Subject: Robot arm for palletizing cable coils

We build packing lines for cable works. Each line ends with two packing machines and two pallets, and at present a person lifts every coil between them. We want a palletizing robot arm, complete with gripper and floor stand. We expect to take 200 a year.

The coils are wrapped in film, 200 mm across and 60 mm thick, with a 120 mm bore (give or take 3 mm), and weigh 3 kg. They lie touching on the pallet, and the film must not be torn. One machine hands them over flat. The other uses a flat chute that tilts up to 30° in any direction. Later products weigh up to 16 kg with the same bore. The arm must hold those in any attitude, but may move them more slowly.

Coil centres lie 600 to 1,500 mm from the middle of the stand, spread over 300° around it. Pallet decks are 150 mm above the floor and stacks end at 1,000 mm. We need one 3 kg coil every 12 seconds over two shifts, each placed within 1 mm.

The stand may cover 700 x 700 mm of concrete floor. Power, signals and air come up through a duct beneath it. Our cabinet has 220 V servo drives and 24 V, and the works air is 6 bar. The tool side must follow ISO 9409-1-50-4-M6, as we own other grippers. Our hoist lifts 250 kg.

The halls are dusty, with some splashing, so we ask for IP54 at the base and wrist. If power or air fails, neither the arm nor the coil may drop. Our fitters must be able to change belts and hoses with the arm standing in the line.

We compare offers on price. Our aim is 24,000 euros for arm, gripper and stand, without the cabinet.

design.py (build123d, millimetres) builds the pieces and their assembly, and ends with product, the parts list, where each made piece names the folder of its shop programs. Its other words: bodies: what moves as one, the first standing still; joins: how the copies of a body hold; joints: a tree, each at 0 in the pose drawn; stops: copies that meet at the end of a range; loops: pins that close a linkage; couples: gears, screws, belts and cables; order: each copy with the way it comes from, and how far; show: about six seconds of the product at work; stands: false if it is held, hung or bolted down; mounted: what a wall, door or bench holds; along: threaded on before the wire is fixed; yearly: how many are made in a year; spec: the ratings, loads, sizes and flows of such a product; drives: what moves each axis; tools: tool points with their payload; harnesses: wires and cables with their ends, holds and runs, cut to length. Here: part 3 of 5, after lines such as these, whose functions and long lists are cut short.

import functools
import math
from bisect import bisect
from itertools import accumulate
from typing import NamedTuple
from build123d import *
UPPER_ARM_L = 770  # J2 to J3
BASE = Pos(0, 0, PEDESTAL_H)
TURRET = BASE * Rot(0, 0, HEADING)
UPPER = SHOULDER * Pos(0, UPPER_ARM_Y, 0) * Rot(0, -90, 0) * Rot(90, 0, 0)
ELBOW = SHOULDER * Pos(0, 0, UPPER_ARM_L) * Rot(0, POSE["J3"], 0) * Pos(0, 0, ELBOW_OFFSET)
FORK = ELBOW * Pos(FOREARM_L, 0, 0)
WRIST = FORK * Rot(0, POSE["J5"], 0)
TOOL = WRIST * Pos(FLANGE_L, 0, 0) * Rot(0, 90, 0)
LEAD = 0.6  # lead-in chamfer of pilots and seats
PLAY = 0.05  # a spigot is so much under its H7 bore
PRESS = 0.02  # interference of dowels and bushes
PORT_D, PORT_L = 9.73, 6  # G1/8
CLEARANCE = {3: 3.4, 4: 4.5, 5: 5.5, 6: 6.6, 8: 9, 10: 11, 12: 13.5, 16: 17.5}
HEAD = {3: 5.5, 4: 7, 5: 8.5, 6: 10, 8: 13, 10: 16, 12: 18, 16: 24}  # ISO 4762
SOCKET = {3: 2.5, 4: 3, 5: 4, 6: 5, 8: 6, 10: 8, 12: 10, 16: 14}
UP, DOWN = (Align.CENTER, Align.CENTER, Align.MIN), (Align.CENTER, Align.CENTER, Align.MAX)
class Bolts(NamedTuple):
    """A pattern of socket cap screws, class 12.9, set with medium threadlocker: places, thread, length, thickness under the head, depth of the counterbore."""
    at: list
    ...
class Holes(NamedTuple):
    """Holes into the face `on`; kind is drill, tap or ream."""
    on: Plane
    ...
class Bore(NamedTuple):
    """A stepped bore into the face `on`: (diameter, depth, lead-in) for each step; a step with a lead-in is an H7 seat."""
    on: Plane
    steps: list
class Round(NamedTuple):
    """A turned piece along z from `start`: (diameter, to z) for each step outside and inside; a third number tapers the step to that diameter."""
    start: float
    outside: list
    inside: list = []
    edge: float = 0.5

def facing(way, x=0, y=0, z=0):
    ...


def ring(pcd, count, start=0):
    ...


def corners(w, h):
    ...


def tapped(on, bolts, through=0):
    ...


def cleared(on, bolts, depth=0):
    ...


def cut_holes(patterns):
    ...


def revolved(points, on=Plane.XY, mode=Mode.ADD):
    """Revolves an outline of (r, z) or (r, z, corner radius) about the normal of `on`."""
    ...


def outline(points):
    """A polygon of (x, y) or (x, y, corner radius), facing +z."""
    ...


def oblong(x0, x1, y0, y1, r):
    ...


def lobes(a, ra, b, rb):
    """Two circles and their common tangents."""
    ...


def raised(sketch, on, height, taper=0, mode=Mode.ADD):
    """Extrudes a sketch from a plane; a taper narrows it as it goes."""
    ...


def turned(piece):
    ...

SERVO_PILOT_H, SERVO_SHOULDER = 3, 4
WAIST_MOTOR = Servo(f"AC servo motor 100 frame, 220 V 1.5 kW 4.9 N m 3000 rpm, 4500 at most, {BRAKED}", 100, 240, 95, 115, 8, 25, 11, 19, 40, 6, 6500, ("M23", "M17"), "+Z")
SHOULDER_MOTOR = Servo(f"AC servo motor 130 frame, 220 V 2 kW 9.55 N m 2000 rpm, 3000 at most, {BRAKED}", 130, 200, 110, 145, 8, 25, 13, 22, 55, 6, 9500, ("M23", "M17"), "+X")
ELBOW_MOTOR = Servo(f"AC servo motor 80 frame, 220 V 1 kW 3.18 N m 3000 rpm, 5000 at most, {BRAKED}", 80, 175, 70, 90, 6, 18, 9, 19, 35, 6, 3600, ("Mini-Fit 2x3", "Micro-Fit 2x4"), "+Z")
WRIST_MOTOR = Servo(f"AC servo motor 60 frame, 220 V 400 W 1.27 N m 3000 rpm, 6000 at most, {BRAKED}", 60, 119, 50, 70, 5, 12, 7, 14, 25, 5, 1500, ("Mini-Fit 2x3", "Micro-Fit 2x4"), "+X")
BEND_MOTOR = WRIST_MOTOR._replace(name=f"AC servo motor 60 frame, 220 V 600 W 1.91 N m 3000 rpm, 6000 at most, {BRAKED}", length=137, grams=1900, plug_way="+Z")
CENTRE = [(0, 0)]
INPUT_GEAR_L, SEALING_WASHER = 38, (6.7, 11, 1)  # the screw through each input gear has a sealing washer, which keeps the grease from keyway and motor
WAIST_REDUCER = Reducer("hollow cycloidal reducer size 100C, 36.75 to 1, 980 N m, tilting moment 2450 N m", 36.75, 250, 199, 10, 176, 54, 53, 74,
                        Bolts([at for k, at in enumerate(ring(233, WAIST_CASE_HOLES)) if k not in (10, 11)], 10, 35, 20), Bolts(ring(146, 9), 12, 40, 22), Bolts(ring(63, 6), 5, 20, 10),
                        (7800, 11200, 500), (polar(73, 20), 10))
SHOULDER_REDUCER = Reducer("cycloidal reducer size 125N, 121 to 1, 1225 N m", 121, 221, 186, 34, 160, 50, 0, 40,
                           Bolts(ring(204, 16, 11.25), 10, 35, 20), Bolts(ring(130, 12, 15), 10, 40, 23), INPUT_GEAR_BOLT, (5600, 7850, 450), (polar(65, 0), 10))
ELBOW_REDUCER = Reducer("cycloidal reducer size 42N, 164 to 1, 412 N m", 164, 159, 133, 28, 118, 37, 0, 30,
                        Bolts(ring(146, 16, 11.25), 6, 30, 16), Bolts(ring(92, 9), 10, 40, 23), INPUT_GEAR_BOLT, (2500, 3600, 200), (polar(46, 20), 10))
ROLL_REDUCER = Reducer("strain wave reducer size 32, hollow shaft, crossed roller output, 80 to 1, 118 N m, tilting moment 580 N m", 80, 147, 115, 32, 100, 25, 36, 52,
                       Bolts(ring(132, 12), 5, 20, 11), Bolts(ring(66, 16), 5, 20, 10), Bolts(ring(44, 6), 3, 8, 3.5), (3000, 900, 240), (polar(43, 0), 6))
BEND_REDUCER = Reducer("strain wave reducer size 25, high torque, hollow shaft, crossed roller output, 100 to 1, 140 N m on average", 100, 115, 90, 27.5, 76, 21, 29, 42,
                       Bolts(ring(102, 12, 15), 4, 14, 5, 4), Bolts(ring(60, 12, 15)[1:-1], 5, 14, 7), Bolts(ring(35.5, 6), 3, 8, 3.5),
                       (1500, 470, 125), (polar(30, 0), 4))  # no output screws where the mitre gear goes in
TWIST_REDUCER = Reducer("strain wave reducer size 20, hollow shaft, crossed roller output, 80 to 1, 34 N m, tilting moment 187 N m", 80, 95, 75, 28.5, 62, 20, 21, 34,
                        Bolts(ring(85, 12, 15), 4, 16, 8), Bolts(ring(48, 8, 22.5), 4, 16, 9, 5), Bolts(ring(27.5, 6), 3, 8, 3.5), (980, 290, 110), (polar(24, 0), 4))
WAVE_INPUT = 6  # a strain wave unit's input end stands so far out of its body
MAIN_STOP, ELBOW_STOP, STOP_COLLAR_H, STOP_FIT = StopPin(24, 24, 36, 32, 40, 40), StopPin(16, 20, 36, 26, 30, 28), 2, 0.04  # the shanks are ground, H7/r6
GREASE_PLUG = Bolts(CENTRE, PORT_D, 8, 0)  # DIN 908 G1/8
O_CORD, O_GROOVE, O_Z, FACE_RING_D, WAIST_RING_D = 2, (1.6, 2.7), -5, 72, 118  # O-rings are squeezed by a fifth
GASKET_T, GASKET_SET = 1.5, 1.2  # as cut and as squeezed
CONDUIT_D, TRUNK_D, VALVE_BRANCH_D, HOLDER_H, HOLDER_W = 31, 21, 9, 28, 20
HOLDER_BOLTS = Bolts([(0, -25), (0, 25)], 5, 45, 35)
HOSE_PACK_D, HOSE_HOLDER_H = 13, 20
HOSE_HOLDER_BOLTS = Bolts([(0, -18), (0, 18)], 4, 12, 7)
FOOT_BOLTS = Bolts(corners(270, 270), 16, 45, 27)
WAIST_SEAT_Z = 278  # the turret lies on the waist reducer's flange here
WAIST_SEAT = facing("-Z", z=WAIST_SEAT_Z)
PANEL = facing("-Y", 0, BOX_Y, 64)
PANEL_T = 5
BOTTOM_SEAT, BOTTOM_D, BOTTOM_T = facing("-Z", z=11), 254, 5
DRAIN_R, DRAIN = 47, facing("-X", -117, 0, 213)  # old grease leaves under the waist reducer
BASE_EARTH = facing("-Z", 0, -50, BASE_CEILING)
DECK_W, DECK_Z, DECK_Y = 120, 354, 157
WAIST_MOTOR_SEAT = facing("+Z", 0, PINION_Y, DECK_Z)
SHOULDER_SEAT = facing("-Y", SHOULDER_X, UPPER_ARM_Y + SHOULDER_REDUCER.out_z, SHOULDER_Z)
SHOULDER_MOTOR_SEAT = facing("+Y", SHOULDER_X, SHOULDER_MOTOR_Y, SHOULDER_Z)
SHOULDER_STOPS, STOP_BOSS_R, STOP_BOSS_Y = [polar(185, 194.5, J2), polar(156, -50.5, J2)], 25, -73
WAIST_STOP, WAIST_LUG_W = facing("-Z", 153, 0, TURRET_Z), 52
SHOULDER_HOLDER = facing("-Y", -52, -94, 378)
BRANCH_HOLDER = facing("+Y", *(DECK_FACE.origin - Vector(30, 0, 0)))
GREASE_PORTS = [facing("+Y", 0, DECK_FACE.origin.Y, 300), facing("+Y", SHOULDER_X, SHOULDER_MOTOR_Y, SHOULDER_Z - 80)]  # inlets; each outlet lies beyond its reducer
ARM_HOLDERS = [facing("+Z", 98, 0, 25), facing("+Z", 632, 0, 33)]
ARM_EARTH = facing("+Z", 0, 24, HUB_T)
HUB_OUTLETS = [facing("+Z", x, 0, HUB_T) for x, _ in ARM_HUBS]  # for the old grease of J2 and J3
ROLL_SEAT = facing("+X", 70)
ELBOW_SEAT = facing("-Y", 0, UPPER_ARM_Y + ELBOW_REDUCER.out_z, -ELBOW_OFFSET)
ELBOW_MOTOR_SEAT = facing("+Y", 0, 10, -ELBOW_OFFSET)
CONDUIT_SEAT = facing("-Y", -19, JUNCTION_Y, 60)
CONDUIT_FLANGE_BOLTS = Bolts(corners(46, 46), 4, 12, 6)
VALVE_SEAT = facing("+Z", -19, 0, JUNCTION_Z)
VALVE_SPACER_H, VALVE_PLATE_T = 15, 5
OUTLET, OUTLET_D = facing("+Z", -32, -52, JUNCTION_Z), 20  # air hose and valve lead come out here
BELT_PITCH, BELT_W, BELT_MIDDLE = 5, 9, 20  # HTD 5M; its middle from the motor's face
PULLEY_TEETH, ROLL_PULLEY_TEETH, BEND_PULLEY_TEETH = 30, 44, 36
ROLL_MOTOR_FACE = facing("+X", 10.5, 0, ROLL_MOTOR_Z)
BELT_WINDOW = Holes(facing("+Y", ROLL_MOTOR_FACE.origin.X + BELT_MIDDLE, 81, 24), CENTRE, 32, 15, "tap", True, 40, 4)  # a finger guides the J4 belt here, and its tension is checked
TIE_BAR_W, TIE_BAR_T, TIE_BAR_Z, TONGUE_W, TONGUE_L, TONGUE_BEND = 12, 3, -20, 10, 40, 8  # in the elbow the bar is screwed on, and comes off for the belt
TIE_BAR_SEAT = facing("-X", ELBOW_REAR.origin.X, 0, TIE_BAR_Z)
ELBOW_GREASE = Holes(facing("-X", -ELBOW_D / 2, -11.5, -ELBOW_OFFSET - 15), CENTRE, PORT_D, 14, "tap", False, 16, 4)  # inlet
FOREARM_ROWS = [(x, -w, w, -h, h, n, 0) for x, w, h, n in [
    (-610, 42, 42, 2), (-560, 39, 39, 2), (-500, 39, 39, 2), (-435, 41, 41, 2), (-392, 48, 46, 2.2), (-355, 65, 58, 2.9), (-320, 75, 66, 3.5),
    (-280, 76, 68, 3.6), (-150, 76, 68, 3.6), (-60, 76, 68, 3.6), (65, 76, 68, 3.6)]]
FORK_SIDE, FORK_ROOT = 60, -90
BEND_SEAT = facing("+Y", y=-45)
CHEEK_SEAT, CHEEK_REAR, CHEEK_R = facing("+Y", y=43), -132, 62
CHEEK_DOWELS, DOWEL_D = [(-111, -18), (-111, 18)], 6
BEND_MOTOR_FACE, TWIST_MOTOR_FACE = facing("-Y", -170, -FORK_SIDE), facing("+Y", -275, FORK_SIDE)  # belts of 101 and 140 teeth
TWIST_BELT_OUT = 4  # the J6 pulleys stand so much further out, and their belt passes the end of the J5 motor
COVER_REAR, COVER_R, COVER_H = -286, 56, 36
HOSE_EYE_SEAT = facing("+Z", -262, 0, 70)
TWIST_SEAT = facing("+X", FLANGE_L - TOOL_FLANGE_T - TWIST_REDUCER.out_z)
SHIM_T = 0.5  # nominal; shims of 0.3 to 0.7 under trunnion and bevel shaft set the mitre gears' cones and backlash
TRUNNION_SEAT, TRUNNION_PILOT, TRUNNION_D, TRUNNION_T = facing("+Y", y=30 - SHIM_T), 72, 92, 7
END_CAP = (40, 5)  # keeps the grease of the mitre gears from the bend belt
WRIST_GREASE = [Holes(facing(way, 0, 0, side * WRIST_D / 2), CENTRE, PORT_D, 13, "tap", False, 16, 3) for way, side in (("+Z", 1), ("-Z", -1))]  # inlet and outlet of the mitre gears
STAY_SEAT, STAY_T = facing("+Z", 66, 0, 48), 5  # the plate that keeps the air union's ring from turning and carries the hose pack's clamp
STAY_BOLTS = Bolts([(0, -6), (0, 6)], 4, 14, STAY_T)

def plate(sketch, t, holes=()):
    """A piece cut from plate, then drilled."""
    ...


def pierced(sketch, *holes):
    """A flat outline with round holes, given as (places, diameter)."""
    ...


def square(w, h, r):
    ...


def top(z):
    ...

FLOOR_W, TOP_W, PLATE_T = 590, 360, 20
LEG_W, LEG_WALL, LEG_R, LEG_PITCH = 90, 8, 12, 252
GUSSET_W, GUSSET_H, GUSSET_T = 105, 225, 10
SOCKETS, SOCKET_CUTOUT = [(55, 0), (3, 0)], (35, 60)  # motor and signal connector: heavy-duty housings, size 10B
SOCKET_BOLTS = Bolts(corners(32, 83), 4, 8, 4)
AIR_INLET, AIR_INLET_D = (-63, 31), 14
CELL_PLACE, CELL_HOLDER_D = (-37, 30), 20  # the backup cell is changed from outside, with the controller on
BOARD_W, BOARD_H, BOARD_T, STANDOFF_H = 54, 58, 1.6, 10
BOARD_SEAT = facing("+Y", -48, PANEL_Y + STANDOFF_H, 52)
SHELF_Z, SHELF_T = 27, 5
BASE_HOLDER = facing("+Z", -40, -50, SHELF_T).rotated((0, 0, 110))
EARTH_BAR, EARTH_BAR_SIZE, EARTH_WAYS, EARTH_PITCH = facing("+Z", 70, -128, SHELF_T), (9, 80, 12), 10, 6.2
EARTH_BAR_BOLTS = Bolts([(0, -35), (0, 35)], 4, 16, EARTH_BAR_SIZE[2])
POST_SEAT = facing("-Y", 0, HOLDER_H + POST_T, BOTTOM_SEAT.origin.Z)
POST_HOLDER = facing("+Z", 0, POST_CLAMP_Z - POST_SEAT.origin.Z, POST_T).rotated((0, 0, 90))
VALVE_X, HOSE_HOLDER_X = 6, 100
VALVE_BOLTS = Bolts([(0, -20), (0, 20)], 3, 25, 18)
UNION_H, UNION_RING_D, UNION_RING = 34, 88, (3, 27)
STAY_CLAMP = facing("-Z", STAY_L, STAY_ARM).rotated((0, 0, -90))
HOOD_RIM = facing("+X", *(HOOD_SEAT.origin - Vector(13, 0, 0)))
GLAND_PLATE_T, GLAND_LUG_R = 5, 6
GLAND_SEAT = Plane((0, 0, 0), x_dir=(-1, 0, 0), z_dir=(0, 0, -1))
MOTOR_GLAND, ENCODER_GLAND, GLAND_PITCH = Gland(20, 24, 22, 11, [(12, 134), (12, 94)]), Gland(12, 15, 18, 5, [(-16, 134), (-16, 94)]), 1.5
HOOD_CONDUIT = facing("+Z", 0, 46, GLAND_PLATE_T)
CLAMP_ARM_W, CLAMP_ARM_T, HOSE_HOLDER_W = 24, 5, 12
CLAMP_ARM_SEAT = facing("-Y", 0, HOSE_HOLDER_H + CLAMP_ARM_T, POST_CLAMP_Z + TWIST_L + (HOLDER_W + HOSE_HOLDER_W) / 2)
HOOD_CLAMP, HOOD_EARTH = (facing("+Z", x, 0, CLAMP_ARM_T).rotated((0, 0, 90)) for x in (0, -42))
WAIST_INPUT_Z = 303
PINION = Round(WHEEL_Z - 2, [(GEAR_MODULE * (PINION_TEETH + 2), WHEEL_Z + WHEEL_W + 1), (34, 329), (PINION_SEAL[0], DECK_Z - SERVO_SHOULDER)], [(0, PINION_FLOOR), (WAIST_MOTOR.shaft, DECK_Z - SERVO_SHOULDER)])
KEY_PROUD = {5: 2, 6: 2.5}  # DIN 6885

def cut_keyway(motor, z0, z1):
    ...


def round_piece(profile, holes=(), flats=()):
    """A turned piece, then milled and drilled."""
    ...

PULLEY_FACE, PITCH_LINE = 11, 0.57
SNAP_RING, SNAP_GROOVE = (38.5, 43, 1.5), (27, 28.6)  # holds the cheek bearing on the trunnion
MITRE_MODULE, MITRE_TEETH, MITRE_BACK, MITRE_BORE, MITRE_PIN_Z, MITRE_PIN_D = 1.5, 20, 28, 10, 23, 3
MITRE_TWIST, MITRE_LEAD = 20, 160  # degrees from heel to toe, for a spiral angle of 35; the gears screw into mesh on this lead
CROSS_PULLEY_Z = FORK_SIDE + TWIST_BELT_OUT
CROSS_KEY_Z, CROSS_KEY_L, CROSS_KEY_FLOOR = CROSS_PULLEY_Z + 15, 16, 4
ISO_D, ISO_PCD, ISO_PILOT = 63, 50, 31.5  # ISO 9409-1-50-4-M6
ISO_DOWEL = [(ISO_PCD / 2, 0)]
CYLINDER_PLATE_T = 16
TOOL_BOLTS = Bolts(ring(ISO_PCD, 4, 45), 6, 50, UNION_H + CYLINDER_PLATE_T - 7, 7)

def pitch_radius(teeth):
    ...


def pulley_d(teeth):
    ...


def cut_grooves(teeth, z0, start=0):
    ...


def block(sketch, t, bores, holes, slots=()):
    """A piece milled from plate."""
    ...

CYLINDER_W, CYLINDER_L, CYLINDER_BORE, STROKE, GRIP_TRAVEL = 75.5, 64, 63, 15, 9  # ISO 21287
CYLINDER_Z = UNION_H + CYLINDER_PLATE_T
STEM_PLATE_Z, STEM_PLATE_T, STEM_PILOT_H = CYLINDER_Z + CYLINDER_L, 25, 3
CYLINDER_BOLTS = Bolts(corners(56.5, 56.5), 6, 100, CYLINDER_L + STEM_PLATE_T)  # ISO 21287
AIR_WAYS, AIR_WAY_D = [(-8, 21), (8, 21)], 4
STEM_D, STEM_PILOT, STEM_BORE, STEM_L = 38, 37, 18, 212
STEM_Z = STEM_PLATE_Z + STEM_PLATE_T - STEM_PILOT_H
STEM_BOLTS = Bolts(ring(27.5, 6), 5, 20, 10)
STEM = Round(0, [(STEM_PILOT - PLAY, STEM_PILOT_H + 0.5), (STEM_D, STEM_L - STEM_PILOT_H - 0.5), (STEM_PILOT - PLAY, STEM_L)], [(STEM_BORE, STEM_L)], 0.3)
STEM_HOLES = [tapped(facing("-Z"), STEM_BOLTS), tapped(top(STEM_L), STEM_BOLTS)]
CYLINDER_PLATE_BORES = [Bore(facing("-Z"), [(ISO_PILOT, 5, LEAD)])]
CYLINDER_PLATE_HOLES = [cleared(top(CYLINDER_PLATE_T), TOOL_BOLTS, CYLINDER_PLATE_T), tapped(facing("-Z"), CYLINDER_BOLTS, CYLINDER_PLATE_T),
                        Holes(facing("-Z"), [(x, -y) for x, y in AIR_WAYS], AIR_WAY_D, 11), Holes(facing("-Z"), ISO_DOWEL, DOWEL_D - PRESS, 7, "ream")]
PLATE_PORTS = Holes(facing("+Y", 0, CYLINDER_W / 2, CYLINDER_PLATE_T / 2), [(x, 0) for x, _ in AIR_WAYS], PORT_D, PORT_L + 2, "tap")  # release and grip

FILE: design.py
PLATE_CROSS_HOLES = [PLATE_PORTS, Holes(PLATE_PORTS.on, PLATE_PORTS.at, 3.5, CYLINDER_W / 2 - AIR_WAYS[0][1])]
STEM_PLATE_BORES = [Bore(top(STEM_PLATE_T), [(STEM_PILOT, STEM_PILOT_H, LEAD)]), Bore(facing("-Z"), [(40, STEM_PLATE_T - STEM_PILOT_H - STEM_BOLTS.grip, 0)])]
STEM_PLATE_HOLES = [cleared(top(STEM_PLATE_T), CYLINDER_BOLTS, STEM_PLATE_T), cleared(top(STEM_PLATE_T - STEM_PILOT_H), STEM_BOLTS), Holes(top(STEM_PLATE_T - STEM_PILOT_H), CENTRE, STEM_BORE, STEM_BOLTS.grip, through=True)]
HEAD_Z, HEAD_H, HEAD_HUB_R, HEAD_ARM_R, HEAD_ARM_W = STEM_Z + STEM_L - STEM_PILOT_H, 48, 26, 57, 32
FINGER_ANGLES, FINGER_T, SLOT_W, SLOT_DEPTH, SLOT_R, SLOT_L = (0, 120, 240), 15, 15.6, 21, 38, 46
PIVOT_R, PIVOT_Z = 48, 39
NOSE, NOSE_R = (-35.5, GRIP_TRAVEL - STROKE / 2), 4  # from the pivot; it rides in the spool's groove
ROD_D, BUSH_D = 12, 14
HEAD_BORES = [Bore(facing("-Z"), [(STEM_PILOT, STEM_PILOT_H, LEAD)]), Bore(top(HEAD_H), [(39, HEAD_H - STEM_PILOT_H - STEM_BOLTS.grip, 0)])]
HEAD_HOLES = [cleared(facing("-Z", z=STEM_PILOT_H), STEM_BOLTS), Holes(facing("-Z", z=STEM_PILOT_H), CENTRE, BUSH_D, STEM_BOLTS.grip, "ream", True)]
PIVOT_HOLES = [Holes(Plane(Rot(0, 0, a) * facing("+Y", PIVOT_R, HEAD_ARM_W / 2, PIVOT_Z).location), CENTRE, DOWEL_D - PRESS, HEAD_ARM_W, "ream", True) for a in FINGER_ANGLES]
SPOOL_D, SPOOL_H, SPOOL_ROOT, SPOOL_GROOVE = 32, 16, 14, 2 * NOSE_R + 0.4
SPOOL = Round(0, [(SPOOL_D, SPOOL_H)])
SPOOL_Z = HEAD_Z + PIVOT_Z + NOSE[1] - SPOOL_H / 2
SPOOL_BOLT, ROD_STUD, ROD_RELIEF = Bolts(CENTRE, 6, 30, SPOOL_H), Bolts(CENTRE, 10, 15, 0), (7.8, 4)
ROD_Z = STEM_PLATE_Z + 8 + GRIP_TRAVEL
PUSH_ROD = Round(-ROD_STUD.length, [(ROD_STUD.m, -ROD_RELIEF[1]), (ROD_RELIEF[0], 0), (ROD_D, SPOOL_Z - ROD_Z)], edge=0.3)
PUSH_ROD_TAP = tapped(top(SPOOL_Z - ROD_Z), SPOOL_BOLT)
TOMMY_HOLE = Holes(facing("+X", ROD_D / 2, 0, 32), CENTRE, 4, ROD_D, through=True)  # for tightening the rod
COIL_D, COIL_BORE, COIL_H = 200, 120, 60
PAD_T, PAD_L, PAD_Z = 5, 48, 18
PAD_R = COIL_BORE / 2 - PAD_T - PIVOT_R
GRIP_Z = HEAD_Z + PIVOT_Z + PAD_Z + PAD_L / 2  # the middle of the pads and of the coil
FINGER_L = PAD_Z + PAD_L + 1
FINGER = [(NOSE[0], NOSE[1] - 3), (-29, NOSE[1] - 3.4, 4), (-8, -8, 4), (PAD_R, -8, 6), (PAD_R, FINGER_L, 1), (PAD_R - 8, FINGER_L, 4), (-9, 10, 6), (-29, NOSE[1] + 3, 4), (NOSE[0], NOSE[1] + 3)]


def cylinder_flat():
    return square(CYLINDER_W, CYLINDER_W, 8)


def make_cylinder_plate():
    return block(cylinder_flat(), CYLINDER_PLATE_T, CYLINDER_PLATE_BORES, CYLINDER_PLATE_HOLES + PLATE_CROSS_HOLES)


def make_stem_plate():
    return block(cylinder_flat(), STEM_PLATE_T, STEM_PLATE_BORES, STEM_PLATE_HOLES)


def make_stem():
    return round_piece(STEM, STEM_HOLES)


def make_push_rod():
    return round_piece(PUSH_ROD, [PUSH_ROD_TAP, TOMMY_HOLE])


def make_spool():
    with BuildPart() as spool:
        turned(SPOOL)
        revolved([(r, SPOOL_H / 2 + z) for r, z in zip((SPOOL_ROOT / 2, SPOOL_D, SPOOL_D, SPOOL_ROOT / 2), (y for _, y in corners(0, SPOOL_GROOVE)))], mode=Mode.SUBTRACT)
        cut_holes([cleared(top(SPOOL_H), SPOOL_BOLT)])
    return spool.part


def gripper_head_flat():
    with BuildSketch() as flat:
        Circle(HEAD_HUB_R)
        with PolarLocations(HEAD_ARM_R / 2, len(FINGER_ANGLES)):
            RectangleRounded(HEAD_ARM_R, HEAD_ARM_W, 3)
        fillet([v for v in flat.vertices() if abs(math.hypot(v.X, v.Y) - HEAD_HUB_R) < 0.01], 8)
    return flat.sketch


def make_gripper_head():
    blank = block(gripper_head_flat(), HEAD_H, HEAD_BORES, HEAD_HOLES + PIVOT_HOLES)
    with BuildPart() as head:
        add(blank)
        with Locations((0, 0, HEAD_H)), PolarLocations(SLOT_R, len(FINGER_ANGLES)):
            Box(SLOT_L, SLOT_W, SLOT_DEPTH, align=DOWN, mode=Mode.SUBTRACT)
    return head.part


FINGER_HOLES = [Holes(top(FINGER_T), CENTRE, DOWEL_D + 0.1, FINGER_T, "ream", True)]


def finger_flat():
    with BuildSketch() as flat:
        add(outline(FINGER))
        with Locations(NOSE):
            Circle(NOSE_R)
    return flat.sketch


def make_finger():
    return plate(finger_flat(), FINGER_T, FINGER_HOLES)


def finger_pad_flat():
    return square(FINGER_T, PAD_L, 2)


def make_finger_pad():
    return plate(finger_pad_flat(), PAD_T)


# ---------------------------------------------------------------- Bought: fasteners, bearings, seals
def hexagon(across, z, height, mode=Mode.ADD):
    raised(outline(ring(across / math.cos(math.pi / 6), 6)), top(z), height, mode=mode)


@functools.cache
def make_cap_screw(m, length):
    with BuildPart() as screw:
        revolved([(0, -length), (0.4 * m, -length), (m / 2, 0.1 * m - length), (m / 2, 0), (HEAD[m] / 2, 0), (HEAD[m] / 2, 0.9 * m), (HEAD[m] / 2 - 0.1 * m, m), (0, m)])
        hexagon(SOCKET[m], 0.45 * m, m, Mode.SUBTRACT)
    return screw.part


@functools.cache
def make_pin(d, length):
    return round_piece(Round(0, [(d, length)], edge=0.08 * d))


@functools.cache
def make_ring(bore, d, width):
    """A washer, spacer or plain bush."""
    return plate(pierced(Circle(d / 2), (CENTRE, bore)), width)


ANCHOR_L, NUT_H, WASHER_T = 70, 14.8, 3


def make_anchor_nut():
    with BuildPart() as nut:
        hexagon(24, 0, NUT_H)
        Hole(8)
    return nut.part


def make_standoff():
    with BuildPart() as standoff:
        hexagon(5.5, 0, STANDOFF_H)
        Cylinder(1.5, 4, align=DOWN)
        cut_holes([Holes(top(STANDOFF_H), CENTRE, 3, 7)])
    return standoff.part


def make_grease_plug():
    with BuildPart() as plug:
        turned(Round(-GREASE_PLUG.length, [(GREASE_PLUG.m, 0), (14, 3)]))
        hexagon(5, -2, 6, Mode.SUBTRACT)
    return plug.part


WINDOW_PLUG_L = 9


def make_window_plug():
    with BuildPart() as plug:
        turned(Round(-WINDOW_PLUG_L, [(BELT_WINDOW.d, 0), (BELT_WINDOW.d + 5, 4)]))
        hexagon(10, -2, 7, Mode.SUBTRACT)
    return plug.part


@functools.cache
def make_buffer(pin):
    tip = STOP_COLLAR_H + pin.buffer_l
    return round_piece(Round(STOP_COLLAR_H, [(pin.buffer_d, tip)], [(pin.d - 0.5, tip)], 1.5))


def make_snap_ring():
    bore, d, width = SNAP_RING
    with BuildPart() as snap:
        Cylinder(d / 2, width, align=UP)
        Hole(bore / 2)
        with Locations((d / 2, 0)):
            Box(10, 5, width, align=UP, mode=Mode.SUBTRACT)
    return snap.part


@functools.cache
def make_bearing_ring(size, outer):
    """The balls are drawn as a bead on the inner ring, which runs in the outer ring's groove"""
    bore, d, width = size
    split_at = bore + 0.32 * (d - bore)
    with BuildPart() as race:
        turned(Round(0, [(d if outer else split_at, width)], [(split_at + 0.05 if outer else bore, width)], 0.3))
        with Locations((0, 0, width / 2)):
            Torus(split_at / 2, 0.14 * (d - bore) + 0.025 * outer, mode=Mode.SUBTRACT if outer else Mode.ADD)
    return race.part


SEAL_OVER, LIP_UNDER = 0.25, 0.6  # a seal's rubber case is so much over its bore, and its lip so much under its shaft


def make_shaft_seal(size, dust_lip=False):
    r, h, w = (size[0] - LIP_UNDER) / 2, (size[1] + SEAL_OVER - size[0] + LIP_UNDER) / 2, size[2]
    case = [(0.93, 0), (1, 0.1), (1, 0.9), (0.93, 1), (0.76, 1), (0.72, 0.28)]
    lip = [(0.3, 0.28), (0.36, 0.8), (0.23, 0.95), (0, 0.72), (0.2, 0.28), *[(0.03, 0.06), (0.03, 0)] * dust_lip, (0.22, 0)]
    with BuildPart() as seal:
        revolved([*((r + a * h, b * w) for a, b in case), *((r + a * w, b * w) for a, b in lip)])
    return seal.part


def make_end_cap():
    d, width = END_CAP
    return round_piece(Round(0, [(d + SEAL_OVER, width)]), [Holes(top(width), CENTRE, d - 4, width - 2)])

def make_o_ring(mean_d):
    with BuildPart() as seal:
        Torus(mean_d / 2, O_CORD / 2)
    return seal.part


# ---------------------------------------------------------------- Bought: servo motors
PLUG_SIZE = {"M23": (26, 26), "M17": (21, 21), "Mini-Fit 2x3": (17, 12), "Micro-Fit 2x4": (16, 10)}
SHAFT_TAP = 18


def servo_parts(motor):
    """Where the stator, the brake and the encoder end, behind the face."""
    return [-round(f * motor.length) for f in (0.58, 0.82, 1)]


def servo_socket(motor, k):
    """The mouth of the power (0) or encoder (1) socket; z is the way the plug comes out."""
    ends, (w, h) = servo_parts(motor), PLUG_SIZE[motor.plugs[k]]
    y, z = motor.side / 2 + h / 2 + 6 * (w == h), (ends[k] + ends[k + 1]) / 2
    if motor.plug_way == "+Z":
        return facing("+Z", (0.17 - 0.34 * k) * motor.side, y, z + w)
    return Plane((-2, y, z), x_dir=(0, 0, 1), z_dir=(1, 0, 0))


def servo_barrel(motor, z0, z1, inset=0):
    with BuildSketch(mode=Mode.PRIVATE) as barrel:
        Rectangle(motor.side - inset, motor.side - inset)
        with PolarLocations(motor.pcd / 2 + 20 - HEAD[motor.m] / 2 - 1.5, 4, 45):
            RectangleRounded(40, 0.5 * motor.side, 5, mode=Mode.SUBTRACT)
    raised(barrel.sketch, top(z0), z1 - z0)


def add_servo_socket(motor, k):
    mouth, (w, h) = servo_socket(motor, k), PLUG_SIZE[motor.plugs[k]]
    if w == h:  # angled round socket on a foot
        revolved([(0, -1.6 * w), (w / 2, -1.6 * w, w / 3), (w / 2, 0), (0, 0)], mouth)
        foot = mouth.offset(-w).origin
        with Locations(facing("-Y", *foot)):
            Cylinder(w / 2 - 1.5, h / 2 + 8, align=UP)
    else:
        with Locations(Pos(0, -0.5, 0) * mouth.location):
            Box(w, h + 1, w + 2, align=DOWN)


@functools.cache
def make_servo_stator(motor):
    end = servo_parts(motor)[0]
    with BuildPart() as stator:
        raised(square(motor.side, motor.side, 0.1 * motor.side), Plane.XY, -motor.flange)
        turned(Round(-1, [(motor.pilot - 0.03, SERVO_PILOT_H)]))
        servo_barrel(motor, -motor.flange, end, 2)
        cut_holes([cleared(top(0), motor.bolts)])
        revolved([(0, 5), (motor.shaft / 2 + 3.05, 5), (motor.shaft / 2 + 3.05, -14), (0.26 * motor.side, -14), (0.26 * motor.side, end + 10), (7.05, end + 10), (7.05, end), (0, end)], mode=Mode.SUBTRACT)
    return stator.part


@functools.cache
def make_servo_brake(motor):
    front, end, _ = servo_parts(motor)
    with BuildPart() as brake:
        servo_barrel(motor, front, end)
        add_servo_socket(motor, 0)
        revolved([(0, front), (7.5, front), (7.5, front - 6), (0.36 * motor.side, front - 6), (0.36 * motor.side, front - 11), (7.5, front - 11), (7.5, end), (0, end)], mode=Mode.SUBTRACT)
    return brake.part


@functools.cache
def make_servo_encoder(motor):
    _, front, end = servo_parts(motor)
    with BuildPart() as encoder:
        servo_barrel(motor, front, end, 1)
        chamfer(encoder.edges().group_by(Axis.Z)[0], 1)
        add_servo_socket(motor, 1)
        with Locations((0, 0, front)):
            Box(2 * motor.side, 2 * motor.side, 20, align=UP, mode=Mode.SUBTRACT)
            Cylinder(0.36 * motor.side, front - end - 4, align=DOWN, mode=Mode.SUBTRACT)
    return encoder.part


@functools.cache
def make_servo_rotor(motor):
    """Shaft with key, magnet pack, brake disc and code disc."""
    stator, brake, _ = servo_parts(motor)
    with BuildPart() as rotor:
        turned(Round(brake - 10, [(0.55 * motor.side, brake - 8), (14, stator - 10.8), (0.68 * motor.side, stator - 6.2), (14, stator + 10.1), (0.5 * motor.side, -14.1),
                                  (motor.shaft + 6, SERVO_SHOULDER), (motor.shaft - 0.02, motor.shaft_l)], edge=0.4))
        with BuildSketch(facing("+X", z=(motor.shaft_l + SERVO_SHOULDER) / 2)):
            SlotOverall(motor.shaft_l - 9, motor.key - 0.02, rotation=90)
        extrude(amount=motor.shaft / 2 + KEY_PROUD[motor.key])
        cut_holes([Holes(top(motor.shaft_l), CENTRE, 6, SHAFT_TAP)])
    return rotor.part


# ---------------------------------------------------------------- Bought: reducers, their teeth and own seals left undrawn
def bolt_threads(on, bolts):
    return Holes(on, bolts.at, bolts.m, tapped(on, bolts).depth)


def dowel_seat(unit):
    at, d = unit.dowel
    return Holes(top(unit.out_z), [at], d - PRESS, d)


def input_face(unit):
    return facing("-Z", z=WAIST_SEAT_Z - WAIST_INPUT_Z if unit is WAIST_REDUCER else -unit.depth - WAVE_INPUT)


def main_bearings(unit):
    """Where a cycloidal reducer's two angular-contact bearings stand, and their width."""
    return (2 - unit.depth, unit.out_z - 24), 12


def make_cycloidal_case(unit):
    (low, high), width = main_bearings(unit)
    r, (deep, wide) = unit.body / 2, O_GROOVE
    with BuildPart() as case:
        turned(Round(-unit.depth, [(unit.body - PLAY, 0), (unit.od, unit.case.grip), (unit.body - PLAY, unit.out_z - 5)],
                     [(unit.out_d + 0.8, low + width), (unit.out_d - 6, high), (unit.out_d + 0.8, unit.out_z - 5)], 0.8))
        revolved([(r - deep, O_Z - wide / 2), (r, O_Z - wide / 2), (r, O_Z + wide / 2), (r - deep, O_Z + wide / 2)], mode=Mode.SUBTRACT)
        cut_holes([cleared(top(unit.case.grip), unit.case)])
    return case.part


def make_cycloidal_bearing(unit):
    return round_piece(Round(0, [(unit.out_d + 0.8, main_bearings(unit)[1])], [(unit.out_d - 13, main_bearings(unit)[1])], 1))


def make_cycloidal_carrier(unit):
    """Hold flange, the two discs and the output flange, with the three crank gears."""
    (low, high), width = main_bearings(unit)
    neck, disc, middle = unit.out_d - 13.1, unit.out_d - 7, (low + width + high) / 2
    bore = [(unit.hub + 0.1, 0), (unit.bore, unit.out_z)] if unit.bore else [(unit.hub + 2, unit.out_z)]
    with BuildPart() as carrier:
        turned(Round(-unit.depth, [(unit.out_d - 7, low - 0.05), (neck, low + width + 0.5), (disc, middle - 0.5), (neck, middle + 0.5), (disc, high - 0.5), (neck, high + width + 0.05),
                                   (unit.out_d - PLAY, unit.out_z)], bore))
        cut_holes([bolt_threads(top(unit.out_z), unit.output), dowel_seat(unit)])
        revolved([((WAIST_RING_D if unit.bore else FACE_RING_D) / 2 + r, unit.out_z + z) for r, z in corners(O_GROOVE[1], 2 * O_GROOVE[0])], mode=Mode.SUBTRACT)
        if unit.bore:
            cut_holes([Holes(top(unit.out_z), ring(2 * DRAIN_R, 3, 60), 14, unit.out_z + unit.depth, through=True)])  # grease ways between the cranks
            with Locations((0, 0, -unit.depth)), PolarLocations(unit.hub / 2 + 19, 3):
                Cylinder(18.5, 9, align=DOWN)
    return carrier.part


def make_waist_input():
    unit = WAIST_REDUCER
    return round_piece(Round(input_face(unit).origin.Z, [(unit.hub - 0.03, -0.1)], [(unit.bore, -0.1)]), [bolt_threads(input_face(unit), unit.input)])


def make_input_gear(unit, motor):
    """The reducer's own input gear, measured from the motor's face."""
    floor = motor.shaft_l + 1
    end = floor + INPUT_GEAR_L
    with BuildPart() as gear:
        turned(Round(SERVO_SHOULDER, [(unit.hub, floor + 5), (18, end - 12), (22, end)], [(motor.shaft, floor), (CLEARANCE[unit.input.m], end)]))
        cut_keyway(motor, SERVO_SHOULDER, floor)
    return gear.part


def make_wave_housing(unit):
    flange = unit.case.grip + unit.case.sunk
    return round_piece(Round(-unit.depth, [(unit.body - PLAY, 0), (unit.od, flange), (unit.body, unit.out_z - 4)], [(unit.bore + 5.6, 2), (unit.out_d + 0.4, unit.out_z - 4)]), [cleared(top(flange), unit.case)])


def make_wave_output(unit):
    return round_piece(Round(2.3, [(unit.out_d - PLAY, unit.out_z)], [(unit.bore + 5.6, unit.out_z)]), [bolt_threads(top(unit.out_z), unit.output), dowel_seat(unit)])


def make_wave_input(unit):
    threads = bolt_threads(input_face(unit), unit.input)._replace(depth=5.3)
    return round_piece(Round(-unit.depth - WAVE_INPUT, [(unit.hub - 0.03, -unit.depth - 0.3), (unit.bore + 5, unit.out_z + 1)], [(unit.bore, unit.out_z + 1)], 0.3), [threads])


# ---------------------------------------------------------------- Bought: belts, pulleys, mitre gears
PULLEY_HUB, SET_SCREW_Z = 30, 8


@functools.cache
def make_motor_pulley(flanges):
    """Measured from the motor's face. With one flange, a belt slides on from the free end."""
    d, low, high = pulley_d(PULLEY_TEETH), BELT_MIDDLE - PULLEY_FACE / 2, BELT_MIDDLE + PULLEY_FACE / 2
    with BuildPart() as pulley:
        steps = [(PULLEY_HUB, low - 1), (d + 5, low), (d, high), (d + 5, high + 1)][:2 + flanges]
        turned(Round(SERVO_SHOULDER, steps, [(WRIST_MOTOR.shaft, steps[-1][1])], 0.3))
        cut_grooves(PULLEY_TEETH, low)
        cut_keyway(WRIST_MOTOR, 0, 30)
        cut_holes([Holes(facing("+Y", 0, PULLEY_HUB / 2, SET_SCREW_Z), CENTRE, 4, 10)])
    return pulley.part


def make_set_screw(m, length):
    with BuildPart() as screw:
        turned(Round(-length, [(m, 0)], edge=0.1 * m))
        hexagon(m / 2, -m / 2, m, Mode.SUBTRACT)
    return screw.part


def make_key():
    return plate(SlotOverall(CROSS_KEY_L, WRIST_MOTOR.key, rotation=90), WRIST_MOTOR.key)


def belt_teeth(span, driven):
    return round(2 * span / BELT_PITCH + (PULLEY_TEETH + driven) / 2)


BELT_TOOTH = [(side * along, depth) for side in (-1, 1) for along, depth in [(0.6, 2), (1.35, 1.3), (1.52, 0.35), (1.95, 0)][::side]]  # HTD 5M: along the pitch line, and below the land


def make_belt(span, driven, phase=0):
    """Round the motor's pulley at the origin and the driven one at x = span; the first tooth stands `phase` pitches from -x."""
    line = lambda lift: lobes((0, 0), pitch_radius(PULLEY_TEETH) + lift, (span, 0), pitch_radius(driven) + lift).face().outer_wire()
    path, count, inside = line(0), belt_teeth(span, driven), []
    start = path.param_at_point((-pitch_radius(PULLEY_TEETH), 0, 0))
    for k in range(count):
        for along, depth in BELT_TOOTH:
            at = (start + (k + phase + along / BELT_PITCH) / count) % 1
            point, across = path.position_at(at), path.tangent_at(at).cross(Vector(0, 0, 1))
            inside.append(point + across * math.copysign(PITCH_LINE - 0.03 + depth, across.dot(Vector(span / 2, 0, 0) - point)))
    with BuildPart() as belt:
        extrude(Face(line(1.2), [Wire.make_polygon(inside)]), BELT_W / 2, both=True)
    return belt.part


@functools.cache
def make_mitre_gear(hand):
    """A spiral mitre gear, right-handed (1) or left-handed (-1); the apex of its cone lies at the origin."""
    r, m, toe = MITRE_MODULE * MITRE_TEETH / 2, MITRE_MODULE, 0.7
    heel = lambda h, w=0: Vector(r + h * m / math.sqrt(2), w * m, r - h * m / math.sqrt(2))
    flank = [(-1.5, 0.88), (-0.6, 0.86), (0, 0.72), (0.5, 0.53), (1, 0.28)]
    section = [heel(h, w) for h, w in flank] + [heel(h, -w) for h, w in flank[::-1]]
    root, rim = heel(-1.25), heel(-3.8)
    with BuildPart() as gear:
        revolved([(MITRE_BORE / 2, toe * rim.Z), (toe * rim.X, toe * rim.Z), (toe * root.X, toe * root.Z), (root.X, root.Z), (rim.X, rim.Z), (rim.X, MITRE_BACK - 0.5),
                  (7.5, MITRE_BACK - 0.5), (7.5, MITRE_BACK), (MITRE_BORE / 2, MITRE_BACK)])
        with PolarLocations(0, MITRE_TEETH, (1 + hand) * 90 / MITRE_TEETH):
            add(Solid.make_loft([Wire.make_polygon([(p * (1 + (toe - 1) * f)).rotate(Axis.Z, -hand * MITRE_TWIST * f) for p in section]) for f in (0, 0.5, 1)]))
        cut_holes([Holes(facing("+X", 12, 0, MITRE_PIN_Z), CENTRE, MITRE_PIN_D, 24)])
    return gear.part


# ---------------------------------------------------------------- Bought: cable fittings and connectors
@functools.cache
def make_conduit_holder(bore):
    """The conduit or bundle runs along x; both halves are drawn as one"""
    with BuildPart() as holder:
        raised(square(HOLDER_W, 62, 4), Plane.XY, HOLDER_BOLTS.grip)
        with Locations(facing("+X", z=HOLDER_H)):
            Cylinder(bore / 2 + 4, HOLDER_W)
            Cylinder(bore / 2, HOLDER_W, mode=Mode.SUBTRACT)
        cut_holes([cleared(top(HOLDER_BOLTS.grip), HOLDER_BOLTS)])
    return holder.part


def make_hose_holder(bore):
    with BuildPart() as holder:
        raised(square(14, 46, 4), Plane.XY, HOSE_HOLDER_BOLTS.grip)
        Box(10, 12, HOSE_HOLDER_H - bore / 2 - 1, align=UP)
        side = HOSE_HOLDER_W / 2
        revolved([(bore / 2, -side, 2), (bore / 2, side, 2), (bore / 2 + 3.5, side), (bore / 2 + 3.5, -side)], facing("+X", z=HOSE_HOLDER_H))
        cut_holes([cleared(top(HOSE_HOLDER_BOLTS.grip), HOSE_HOLDER_BOLTS)])
    return holder.part


BRANCH_WAYS = {"m": (-4, MOTOR_GLAND.cable), "e": (8, ENCODER_GLAND.cable)}  # the shoulder's motor and encoder cables


def make_branch_clamp():
    """Both halves are drawn as one"""
    with BuildPart() as holder:
        raised(square(14, 46, 4), Plane.XY, HOSE_HOLDER_BOLTS.grip)
        raised(square(HOSE_HOLDER_W, 26, 2), Plane.XY, HOSE_HOLDER_H + 9)
        cut_holes([cleared(top(HOSE_HOLDER_BOLTS.grip), HOSE_HOLDER_BOLTS),
                   *(Holes(facing("+X", HOSE_HOLDER_W / 2, y, HOSE_HOLDER_H), CENTRE, d, HOSE_HOLDER_W, through=True) for y, d in BRANCH_WAYS.values())])
    return holder.part


CONDUIT_FLANGE_H = 26


def make_conduit_flange():
    with BuildPart() as flange:
        raised(square(58, 58, 6), Plane.XY, CONDUIT_FLANGE_BOLTS.grip)
        turned(Round(1, [(46, CONDUIT_FLANGE_H)], edge=2))
        Hole(CONDUIT_D / 2)
        cut_holes([cleared(top(CONDUIT_FLANGE_BOLTS.grip), CONDUIT_FLANGE_BOLTS)])
    return flange.part


def make_grommet():
    return round_piece(Round(-12, [(OUTLET_D + 2, -10), (OUTLET_D, 0), (OUTLET_D + 6, 2.5)], [(14, -8), (VALVE_BRANCH_D, -2), (14, 2.5)]))


GLAND_STUD = 10


def make_gland(gland):
    with BuildPart() as piece:
        revolved([(0, -GLAND_STUD), (gland.m / 2, -GLAND_STUD), (gland.m / 2, gland.height, 2), (0, gland.height)])
        hexagon(gland.across, 0, 4)
        hexagon(gland.across, 8, gland.height - 12)
        Hole(gland.cable / 2)
    return piece.part


def make_earth_bar():
    w, _, h = EARTH_BAR_SIZE
    with BuildPart() as bar:
        Box(*EARTH_BAR_SIZE, align=UP)
        with Locations(facing("+X", z=h / 2)), GridLocations(EARTH_PITCH, 0, EARTH_WAYS, 1):
            Cylinder(2.2, w, mode=Mode.SUBTRACT)
        with Locations((0, 0, h)), GridLocations(0, EARTH_PITCH, 1, EARTH_WAYS):  # terminal screws
            Cylinder(2.7, 3, align=UP)
        cut_holes([cleared(top(h), EARTH_BAR_BOLTS)])
    return bar.part


def band(flat, t, width):
    """A strap drawn round an outline."""
    inside = flat.face().outer_wire()
    extrude(Face(inside.offset_2d(t), [inside]), width / 2, both=True)


STRAP_X, STRAP_W, STRAP_T = -300, 25, 1.2
SUPPLY_D, SUPPLY_TIE = 39, (29, -228, 320)


def make_hose_strap():
    """Once round the forearm and both covers, and once round the hose pack."""
    side, high = FORK_SIDE + GASKET_SET + COVER_H, FOREARM_ROWS[-1][4] - 0.4
    half = [(38, -high, 60), (side, -51, 16), (side, 51, 16), (38, high, 60)]
    with BuildPart() as strap:
        band(outline([*half, *((-y, z, r) for y, z, r in half[::-1])]), STRAP_T, STRAP_W)
        band(lobes((0, high + 7), 6, (0, high + 25), 11), STRAP_T, STRAP_W)
    return strap.part


def make_supply_tie():
    with BuildPart() as strap:
        band(lobes((-SUPPLY_D / 2, 0), SUPPLY_D / 2, (SUPPLY_D / 2, 0), SUPPLY_D / 2), 1.4, 7.6)
    return strap.part


SOCKET_H, SOCKET_BACK, HOOD_H, HOOD_L, HOOD_GLAND = 28, 12, 56, 73, 26


@functools.cache
def make_panel_socket():
    with BuildPart() as socket:
        raised(square(43, 93, 5), Plane.XY, SOCKET_BOLTS.grip)
        raised(square(43, HOOD_L, 5), Plane.XY, SOCKET_H)
        raised(square(SOCKET_CUTOUT[0] - 1, SOCKET_CUTOUT[1] - 1, 3), top(-SOCKET_BACK), SOCKET_BACK + SOCKET_H + 10)
        cut_holes([cleared(top(SOCKET_BOLTS.grip), SOCKET_BOLTS)])
    return socket.part


@functools.cache
def make_hood():
    """Side entry, with its gland toward -y and the two locking levers."""
    with BuildPart() as hood:
        raised(square(43, HOOD_L, 5), Plane.XY, HOOD_H)
        fillet(hood.edges().group_by(Axis.Z)[-1], 4)
        raised(square(SOCKET_CUTOUT[0] - 1, SOCKET_CUTOUT[1] - 1, 3), Plane.XY, HOOD_H - 4, mode=Mode.SUBTRACT)
        gland = facing("-Y", 0, -HOOD_L / 2, HOOD_H - 22)
        raised(outline(ring(36, 6)), gland, 8)
        revolved([(0, 8), (15, 8), (15, HOOD_GLAND, 4), (0, HOOD_GLAND)], gland)
        with Locations(*[(x, y, 2) for x, y in corners(45, 44)]):
            Box(3, 12, 20, align=UP)
    return hood.part


CELL_D, CELL_L, CELL_HOLDER_L, CELL_CAP_D, CELL_CAP_L, CELL_RIM = 14.5, 50.5, 56, 16, 5, 3  # size AA
CELL_Z = CELL_RIM - CELL_CAP_L - CELL_L


def make_cell_holder():
    return round_piece(Round(-CELL_HOLDER_L, [(CELL_HOLDER_D, 0), (CELL_HOLDER_D + 5, CELL_RIM)]),
                       [Holes(top(CELL_RIM), CENTRE, CELL_CAP_D, CELL_CAP_L + 2), Holes(top(CELL_RIM), CENTRE, CELL_D + 0.5, CELL_RIM - CELL_Z)])


def make_cell_cap():
    with BuildPart() as cap:
        turned(Round(-CELL_CAP_L, [(CELL_CAP_D, 0), (CELL_HOLDER_D + 1, 4)]))
        with Locations((0, 0, 4)):  # coin slot
            Box(CELL_CAP_D, 2, 4, mode=Mode.SUBTRACT)
    return cap.part


def make_cell():
    return round_piece(Round(0, [(CELL_D, CELL_L - 1.2), (5, CELL_L)], edge=0.3))


# ---------------------------------------------------------------- Bought: pneumatics
FITTING_H, BULKHEAD_H, PANEL_NUT_H = 18, 16, 4
CHECK_VALVE_PORT = Holes(top(18), CENTRE, PORT_D, PORT_L + 1.5)  # it keeps the pressure if the supply fails
VALVE_OUT = Holes(facing("+X", 13.5, 0, 9), [(-8, 0), (8, 0)], PORT_D, PORT_L + 1.5)
VALVE_IN = Holes(facing("-X", -13.5, 0, 9), CENTRE, PORT_D, PORT_L + 1.5)
VALVE_SOCKET = facing("+X", 16, 62, 11)
UNION_PORTS = Holes(Plane((0, STAY_SEAT.origin.Z, 0), (-1, 0, 0), (0, 1, 0)), [(7, 10), (-7, 20)], PORT_D, PORT_L + 1.5)
UNION_STAY = bolt_threads(facing("-X", -STAY_SEAT.origin.Z, 0, sum(UNION_RING) / 2), STAY_BOLTS._replace(at=[(y, x) for x, y in STAY_BOLTS.at]))
RING_SOCKET, ROTOR_SOCKET = facing("+Y", -16, STAY_SEAT.origin.Z, 20.5), facing("+Z", 0, -46, UNION_H)  # M8, on both sides of the union's slip ring
ELBOW_FITTING_MOUTH, PILOT_MOUTH, LOAD_VALVE_TURN = facing("-X", -21, 0, 16), facing("-X", -16, 0, 28), 125


@functools.cache
def make_push_in_fitting():
    with BuildPart() as fitting:
        turned(Round(-PORT_L, [(PORT_D, 0), (12, FITTING_H - 2), (10, FITTING_H)]))
        hexagon(13, 0, 6)
        Hole(2)
    return fitting.part


def make_push_in_elbow():
    with BuildPart() as fitting:
        revolved([(0, -PORT_L), (PORT_D / 2, -PORT_L), (PORT_D / 2, 0), (6.2, 0), (6.2, 23, 3), (0, 23)])
        hexagon(13, 0, 5)
        with Locations(ELBOW_FITTING_MOUTH):
            Cylinder(5.5, 21, align=DOWN)
        cut_holes([Holes(ELBOW_FITTING_MOUTH, CENTRE, 4, 21), Holes(facing("-Z", z=-PORT_L), CENTRE, 4.4, PORT_L + 19)])
    return fitting.part


def make_piloted_elbow(turn):
    """An elbow with a 4 mm swivel on top for the pilot hose: the tee, and the check valve with its poppet left undrawn"""
    mouth = Plane(Rot(0, 0, turn) * PILOT_MOUTH.location)
    with BuildPart() as fitting:
        add(make_push_in_elbow())
        revolved([(0, 21), (5, 21), (5, 34, 2), (0, 34)])
        with Locations(mouth):
            Cylinder(4.5, -PILOT_MOUTH.origin.X, align=DOWN)
        cut_holes([Holes(mouth, CENTRE, 2.5, -PILOT_MOUTH.origin.X), Holes(top(30), CENTRE, 3, 12)])
    return fitting.part


def make_bulkhead_union():
    with BuildPart() as union:
        turned(Round(-BULKHEAD_H, [(AIR_INLET_D, 0), (12, BULKHEAD_H)]))
        hexagon(17, 0, 5)
        Hole(2)
    return union.part


def make_panel_nut(d, across):
    with BuildPart() as nut:
        hexagon(across, 0, PANEL_NUT_H)
        Hole(d / 2)
    return nut.part


def make_check_valve():
    with BuildPart() as valve:
        turned(Round(-PORT_L, [(PORT_D, 1)]))
        hexagon(14, 0, CHECK_VALVE_PORT.on.origin.Z)
        Hole(2)
        cut_holes([CHECK_VALVE_PORT])
    return valve.part


def make_valve():
    with BuildPart() as valve:
        raised(square(27, 56, 1), Plane.XY, VALVE_BOLTS.grip)
        raised(outline(oblong(-11, 11, 27, 74, 3)), top(1), 20)  # pilot and coil
        with Locations(VALVE_SOCKET):
            Cylinder(4, 6, align=DOWN)
        with Locations(VALVE_IN.on), Locations((-16, 0), (16, 0)):  # exhaust silencers
            Cone(6, 4.5, 8, align=UP)
        cut_holes([VALVE_OUT, VALVE_IN, cleared(top(VALVE_BOLTS.grip), VALVE_BOLTS)])
    return valve.part


def make_union_rotor():
    with BuildPart() as rotor:
        turned(Round(-4, [(ISO_PILOT - PLAY, 0), (ISO_D + 5, UNION_RING[0] - 0.2), (ISO_D, UNION_RING[1] + 0.2), (ISO_D + 5, UNION_H), (ISO_PILOT - PLAY, UNION_H + 4)]))
        raised(outline(oblong(-7, 7, -7, 18, 3)), ROTOR_SOCKET, -5.5)
        cut_holes([Holes(top(UNION_H), TOOL_BOLTS.at, CLEARANCE[TOOL_BOLTS.m], UNION_H), Holes(facing("-Z"), ISO_DOWEL, DOWEL_D - PRESS, 7), Holes(top(UNION_H), ISO_DOWEL, DOWEL_D, 7)])
        for (x, y), (_, z) in zip(AIR_WAYS, UNION_PORTS.at):
            cut_holes([Holes(top(UNION_H), [(x, y)], AIR_WAY_D, UNION_H - z + 2), Holes(facing("+Y", x, ISO_D / 2, z), CENTRE, 3, ISO_D / 2 - y)])
    return rotor.part


def make_union_ring():
    low, high = UNION_RING
    with BuildPart() as union:
        turned(Round(low, [(UNION_RING_D, high)], [(ISO_D + 0.1, high)]))
        with Locations((0, 0, low + 1)), PolarLocations(STAY_SEAT.origin.Z - 6, 2, 90, 180):
            Box(12, 44, high - low - 2, align=UP)
        with Locations(*[(0, 0, z) for _, z in UNION_PORTS.at]):  # a ring channel for each port
            Cylinder(ISO_D / 2 + 3, 4, mode=Mode.SUBTRACT)
        cut_holes([UNION_PORTS, UNION_PORTS._replace(d=3.5, depth=14), UNION_STAY])
    return union.part


PISTON_Z, PISTON_T, PORT_Z = 17, 15, 8.2
CYLINDER_PORTS = Holes(facing("+Y", y=CYLINDER_W / 2), [(0, PORT_Z - CYLINDER_L), (0, -PORT_Z)], PORT_D, PORT_L + 1.5)
ROD_THREAD = Holes(top(ROD_Z - CYLINDER_Z), CENTRE, ROD_STUD.m, 16)


def make_cylinder_body():
    with BuildPart() as cylinder:
        for z, height, inset in ((0, 14, 0), (14, CYLINDER_L - 28, 2), (CYLINDER_L - 14, 14, 0)):
            raised(square(CYLINDER_W - inset, CYLINDER_W - inset, 8), top(z), height)
        with Locations((0, 0, 14)), PolarLocations(CYLINDER_W / 2 - 1, 3, 180, 270):  # sensor grooves
            Box(7, 5, CYLINDER_L - 28, align=UP, mode=Mode.SUBTRACT)
        end = PISTON_Z + PISTON_T + STROKE
        revolved([(0, PISTON_Z), (CYLINDER_BORE / 2, PISTON_Z), (CYLINDER_BORE / 2, end), (8.03, end), (8.03, CYLINDER_L), (0, CYLINDER_L)], mode=Mode.SUBTRACT)
        cut_holes([cleared(top(CYLINDER_L), CYLINDER_BOLTS, CYLINDER_L), CYLINDER_PORTS, CYLINDER_PORTS._replace(d=AIR_WAY_D, depth=14),
                   Holes(top(CYLINDER_L - PORT_Z), [(0, 26)], 3, CYLINDER_L - 2 * PORT_Z)])
    return cylinder.part


SWITCH_SEAT, SWITCH_H, SWITCH_L = facing("+X", CYLINDER_W / 2 - 4.5, 0, CYLINDER_Z + CYLINDER_L / 2), 4.5, 27  # in a sensor groove


def make_cylinder_switch():
    return plate(square(5, SWITCH_L, 1), SWITCH_H)


def make_cylinder_rod():
    start, end = PISTON_Z + GRIP_TRAVEL, ROD_Z - CYLINDER_Z
    return round_piece(Round(start, [(CYLINDER_BORE - 0.06, start + PISTON_T), (16, end)]), [ROD_THREAD])


def make_coil():
    with BuildPart() as coil:
        revolved(oblong(COIL_BORE / 2, COIL_D / 2, 0, COIL_H, 8))
    return coil.part


# ---------------------------------------------------------------- Places
FLIP, HALF = Rot(180, 0, 0), Rot(0, 0, 180)
GROUND = Pos(0, 0, 0)


def lift(z):
    return Pos(0, 0, z)


def on(frame, plane):
    return frame * plane.location


def point(place, x=0, y=0, z=0):
    return [round(v, 4) for v in (place * Pos(x, y, z)).position]


def way(place, x=0, y=0, z=1):
    return [round(v, 7) for v in ((place * Pos(x, y, z)).position - place.position).normalized()]


AT_PANEL = on(BASE, PANEL) * lift(GASKET_SET)
AT_SOCKETS = [AT_PANEL * Pos(*at, PANEL_T) for at in SOCKETS]
AT_INLET, AT_CELL = (AT_PANEL * Pos(*at, PANEL_T) for at in (AIR_INLET, CELL_PLACE))
AT_HOOD, AT_CLAMP_ARM, AT_POST = on(TURRET, HOOD_RIM), on(TURRET, CLAMP_ARM_SEAT), on(BASE, POST_SEAT)
AT_GLAND_PLATE = on(AT_HOOD, GLAND_SEAT) * lift(GASKET_SET)
AT_MOTOR_GLANDS, AT_ENCODER_GLANDS = ([AT_GLAND_PLATE * Pos(*at, GLAND_PLATE_T) for at in gland.at] for gland in (MOTOR_GLAND, ENCODER_GLAND))
AT_HOOD_CLAMP, AT_HOOD_CONDUIT = on(AT_CLAMP_ARM, HOOD_CLAMP), on(AT_GLAND_PLATE, HOOD_CONDUIT)
AT_EARTHS = [on(BASE, BASE_EARTH), on(UPPER, ARM_EARTH), on(AT_CLAMP_ARM, HOOD_EARTH)]
AT_SHELF = BASE * lift(SHELF_Z)
AT_BAR = on(AT_SHELF, EARTH_BAR)
AT_BOARD = on(BASE, BOARD_SEAT)
AT_BOTTOM = BASE * lift(BOTTOM_SEAT.origin.Z - BOTTOM_T)
AT_CASE = {1: on(TURRET, WAIST_SEAT), 2: on(TURRET, SHOULDER_SEAT), 3: on(ELBOW, ELBOW_SEAT), 4: on(ELBOW, ROLL_SEAT), 5: on(FORK, BEND_SEAT), 6: on(WRIST, TWIST_SEAT)}
AT_OUTPUT = {1: on(BASE, WAIST_SEAT), 2: UPPER * lift(-SHOULDER_REDUCER.out_z), 3: UPPER * Pos(UPPER_ARM_L, 0, -ELBOW_REDUCER.out_z), 4: AT_CASE[4], 5: on(WRIST, BEND_SEAT), 6: AT_CASE[6]}
AT_MOTOR = {1: on(TURRET, WAIST_MOTOR_SEAT) * FLIP * Rot(0, 0, 90), 2: on(TURRET, SHOULDER_MOTOR_SEAT) * FLIP * HALF, 3: on(ELBOW, ELBOW_MOTOR_SEAT) * FLIP,
            4: on(ELBOW, ROLL_MOTOR_FACE) * HALF, 5: on(FORK, BEND_MOTOR_FACE) * HALF, 6: on(FORK, TWIST_MOTOR_FACE) * HALF}
MOTOR = {1: WAIST_MOTOR, 2: SHOULDER_MOTOR, 3: ELBOW_MOTOR, 4: WRIST_MOTOR, 5: BEND_MOTOR, 6: WRIST_MOTOR}
REDUCER = {1: WAIST_REDUCER, 2: SHOULDER_REDUCER, 3: ELBOW_REDUCER, 4: ROLL_REDUCER, 5: BEND_REDUCER, 6: TWIST_REDUCER}
AT_INPUT = {j: on(AT_CASE[j], input_face(REDUCER[j])) for j in (1, 4, 5, 6)}
AT_WASHERS = [AT_MOTOR[1] * lift(DECK_Z - PINION.start), *(AT_MOTOR[j] * lift(MOTOR[j].shaft_l + 1 + INPUT_GEAR_L) for j in (2, 3))]
AT_CROSS = on(WRIST, facing("+Y"))
AT_PULLEYS = [AT_MOTOR[4], AT_MOTOR[5], AT_MOTOR[6] * lift(TWIST_BELT_OUT), AT_CROSS * lift(CROSS_PULLEY_Z)]
AT_DOWEL = {j: AT_OUTPUT[j] * Pos(*unit.dowel[0], unit.out_z - unit.dowel[1]) for j, unit in REDUCER.items()}
AT_BEVEL = on(WRIST, facing("+X"))
AT_TRUNNION, AT_CHEEK = on(WRIST, TRUNNION_SEAT) * lift(SHIM_T), on(FORK, CHEEK_SEAT)
AT_COVERS = [on(FORK, facing("-Y", y=-FORK_SIDE)), on(FORK, facing("+Y", y=FORK_SIDE))]
AT_HOLDERS = [on(AT_SHELF, BASE_HOLDER), on(AT_POST, POST_HOLDER), on(TURRET, SHOULDER_HOLDER), *(on(UPPER, pad) for pad in ARM_HOLDERS)]

AT_STOPS = [on(TURRET, WAIST_STOP), *(on(TURRET, facing("-Y", x, STOP_BOSS_Y, z)) for x, z in SHOULDER_STOPS)]
AT_PLUGS = [on(BASE, DRAIN), *(on(TURRET, port) for port in GREASE_PORTS), *(on(UPPER, port) for port in HUB_OUTLETS),
            *(on(place, port.on) * lift(-port.sunk) for place, port in zip((ELBOW, WRIST, WRIST), (ELBOW_GREASE, *WRIST_GREASE)))]
AT_TIE_BAR = on(ELBOW, TIE_BAR_SEAT) * lift(TIE_BAR_T) * FLIP
AT_WINDOW = on(ELBOW, BELT_WINDOW.on) * lift(-BELT_WINDOW.sunk)
AT_BRANCH, AT_CONDUIT = on(TURRET, BRANCH_HOLDER), on(ELBOW, CONDUIT_SEAT)
AT_VALVE_PLATE = on(ELBOW, VALVE_SEAT) * lift(VALVE_SPACER_H)
AT_VALVE, AT_HOSE_HOLDER = (AT_VALVE_PLATE * Pos(x, 0, VALVE_PLATE_T) for x in (VALVE_X, HOSE_HOLDER_X))
AT_HOSE_EYE = on(FORK, HOSE_EYE_SEAT)
AT_FITTINGS = [*(on(AT_VALVE, VALVE_OUT.on) * Pos(*at) for at in VALVE_OUT.at), *(on(TOOL, UNION_PORTS.on) * Pos(*at) for at in UNION_PORTS.at)]
AT_CHECK_VALVE = on(AT_VALVE, VALVE_IN.on)
AT_ELBOWS = [on(AT_CHECK_VALVE, CHECK_VALVE_PORT.on), *(on(TOOL * lift(UNION_H), PLATE_PORTS.on) * Pos(*at) * Rot(0, 0, turn) for at, turn in zip(PLATE_PORTS.at, (0, 180))),
             *(on(TOOL * lift(CYLINDER_Z), CYLINDER_PORTS.on) * Pos(*at) * Rot(0, 0, turn) for at, turn in zip(CYLINDER_PORTS.at, (0, LOAD_VALVE_TURN)))]
AT_STAY = on(WRIST, STAY_SEAT)
AT_STAY_CLAMP = on(AT_STAY, STAY_CLAMP)
AT_PIVOTS = [TOOL * Rot(0, 0, a) * facing("-Y", PIVOT_R, 0, HEAD_Z + PIVOT_Z).location for a in FINGER_ANGLES]
LEGS = corners(LEG_PITCH, LEG_PITCH)
AT_GUSSETS = [Rot(0, 0, a) * facing("-Y", (LEG_PITCH + LEG_W) / 2, y + GUSSET_T / 2, PLATE_T).location for a in (-90, 0, 90, 180) for y in (-LEG_PITCH / 2, LEG_PITCH / 2)]

# Each set of screws: its body, the joint face with z toward the heads, and its pattern.
CASE_BODY = {1: "turret", 2: "turret", 3: "elbow", 4: "elbow", 5: "forearm", 6: "wrist"}
OUTPUT_BODY = {1: "frame", 2: "upper arm", 3: "upper arm", 4: "forearm", 5: "wrist", 6: "tool"}
MOTOR_BODY = {**CASE_BODY, 6: "forearm"}
SCREWS = {
    "foot": ("frame", BASE, FOOT_BOLTS),
    **{f"case {j}": (CASE_BODY[j], AT_CASE[j], REDUCER[j].case) for j in REDUCER},
    **{f"output {j}": (OUTPUT_BODY[j], AT_OUTPUT[j] * lift(REDUCER[j].out_z), REDUCER[j].output) for j in REDUCER},
    **{f"input {j}": (f"input {j}", AT_INPUT[j], REDUCER[j].input) for j in AT_INPUT},
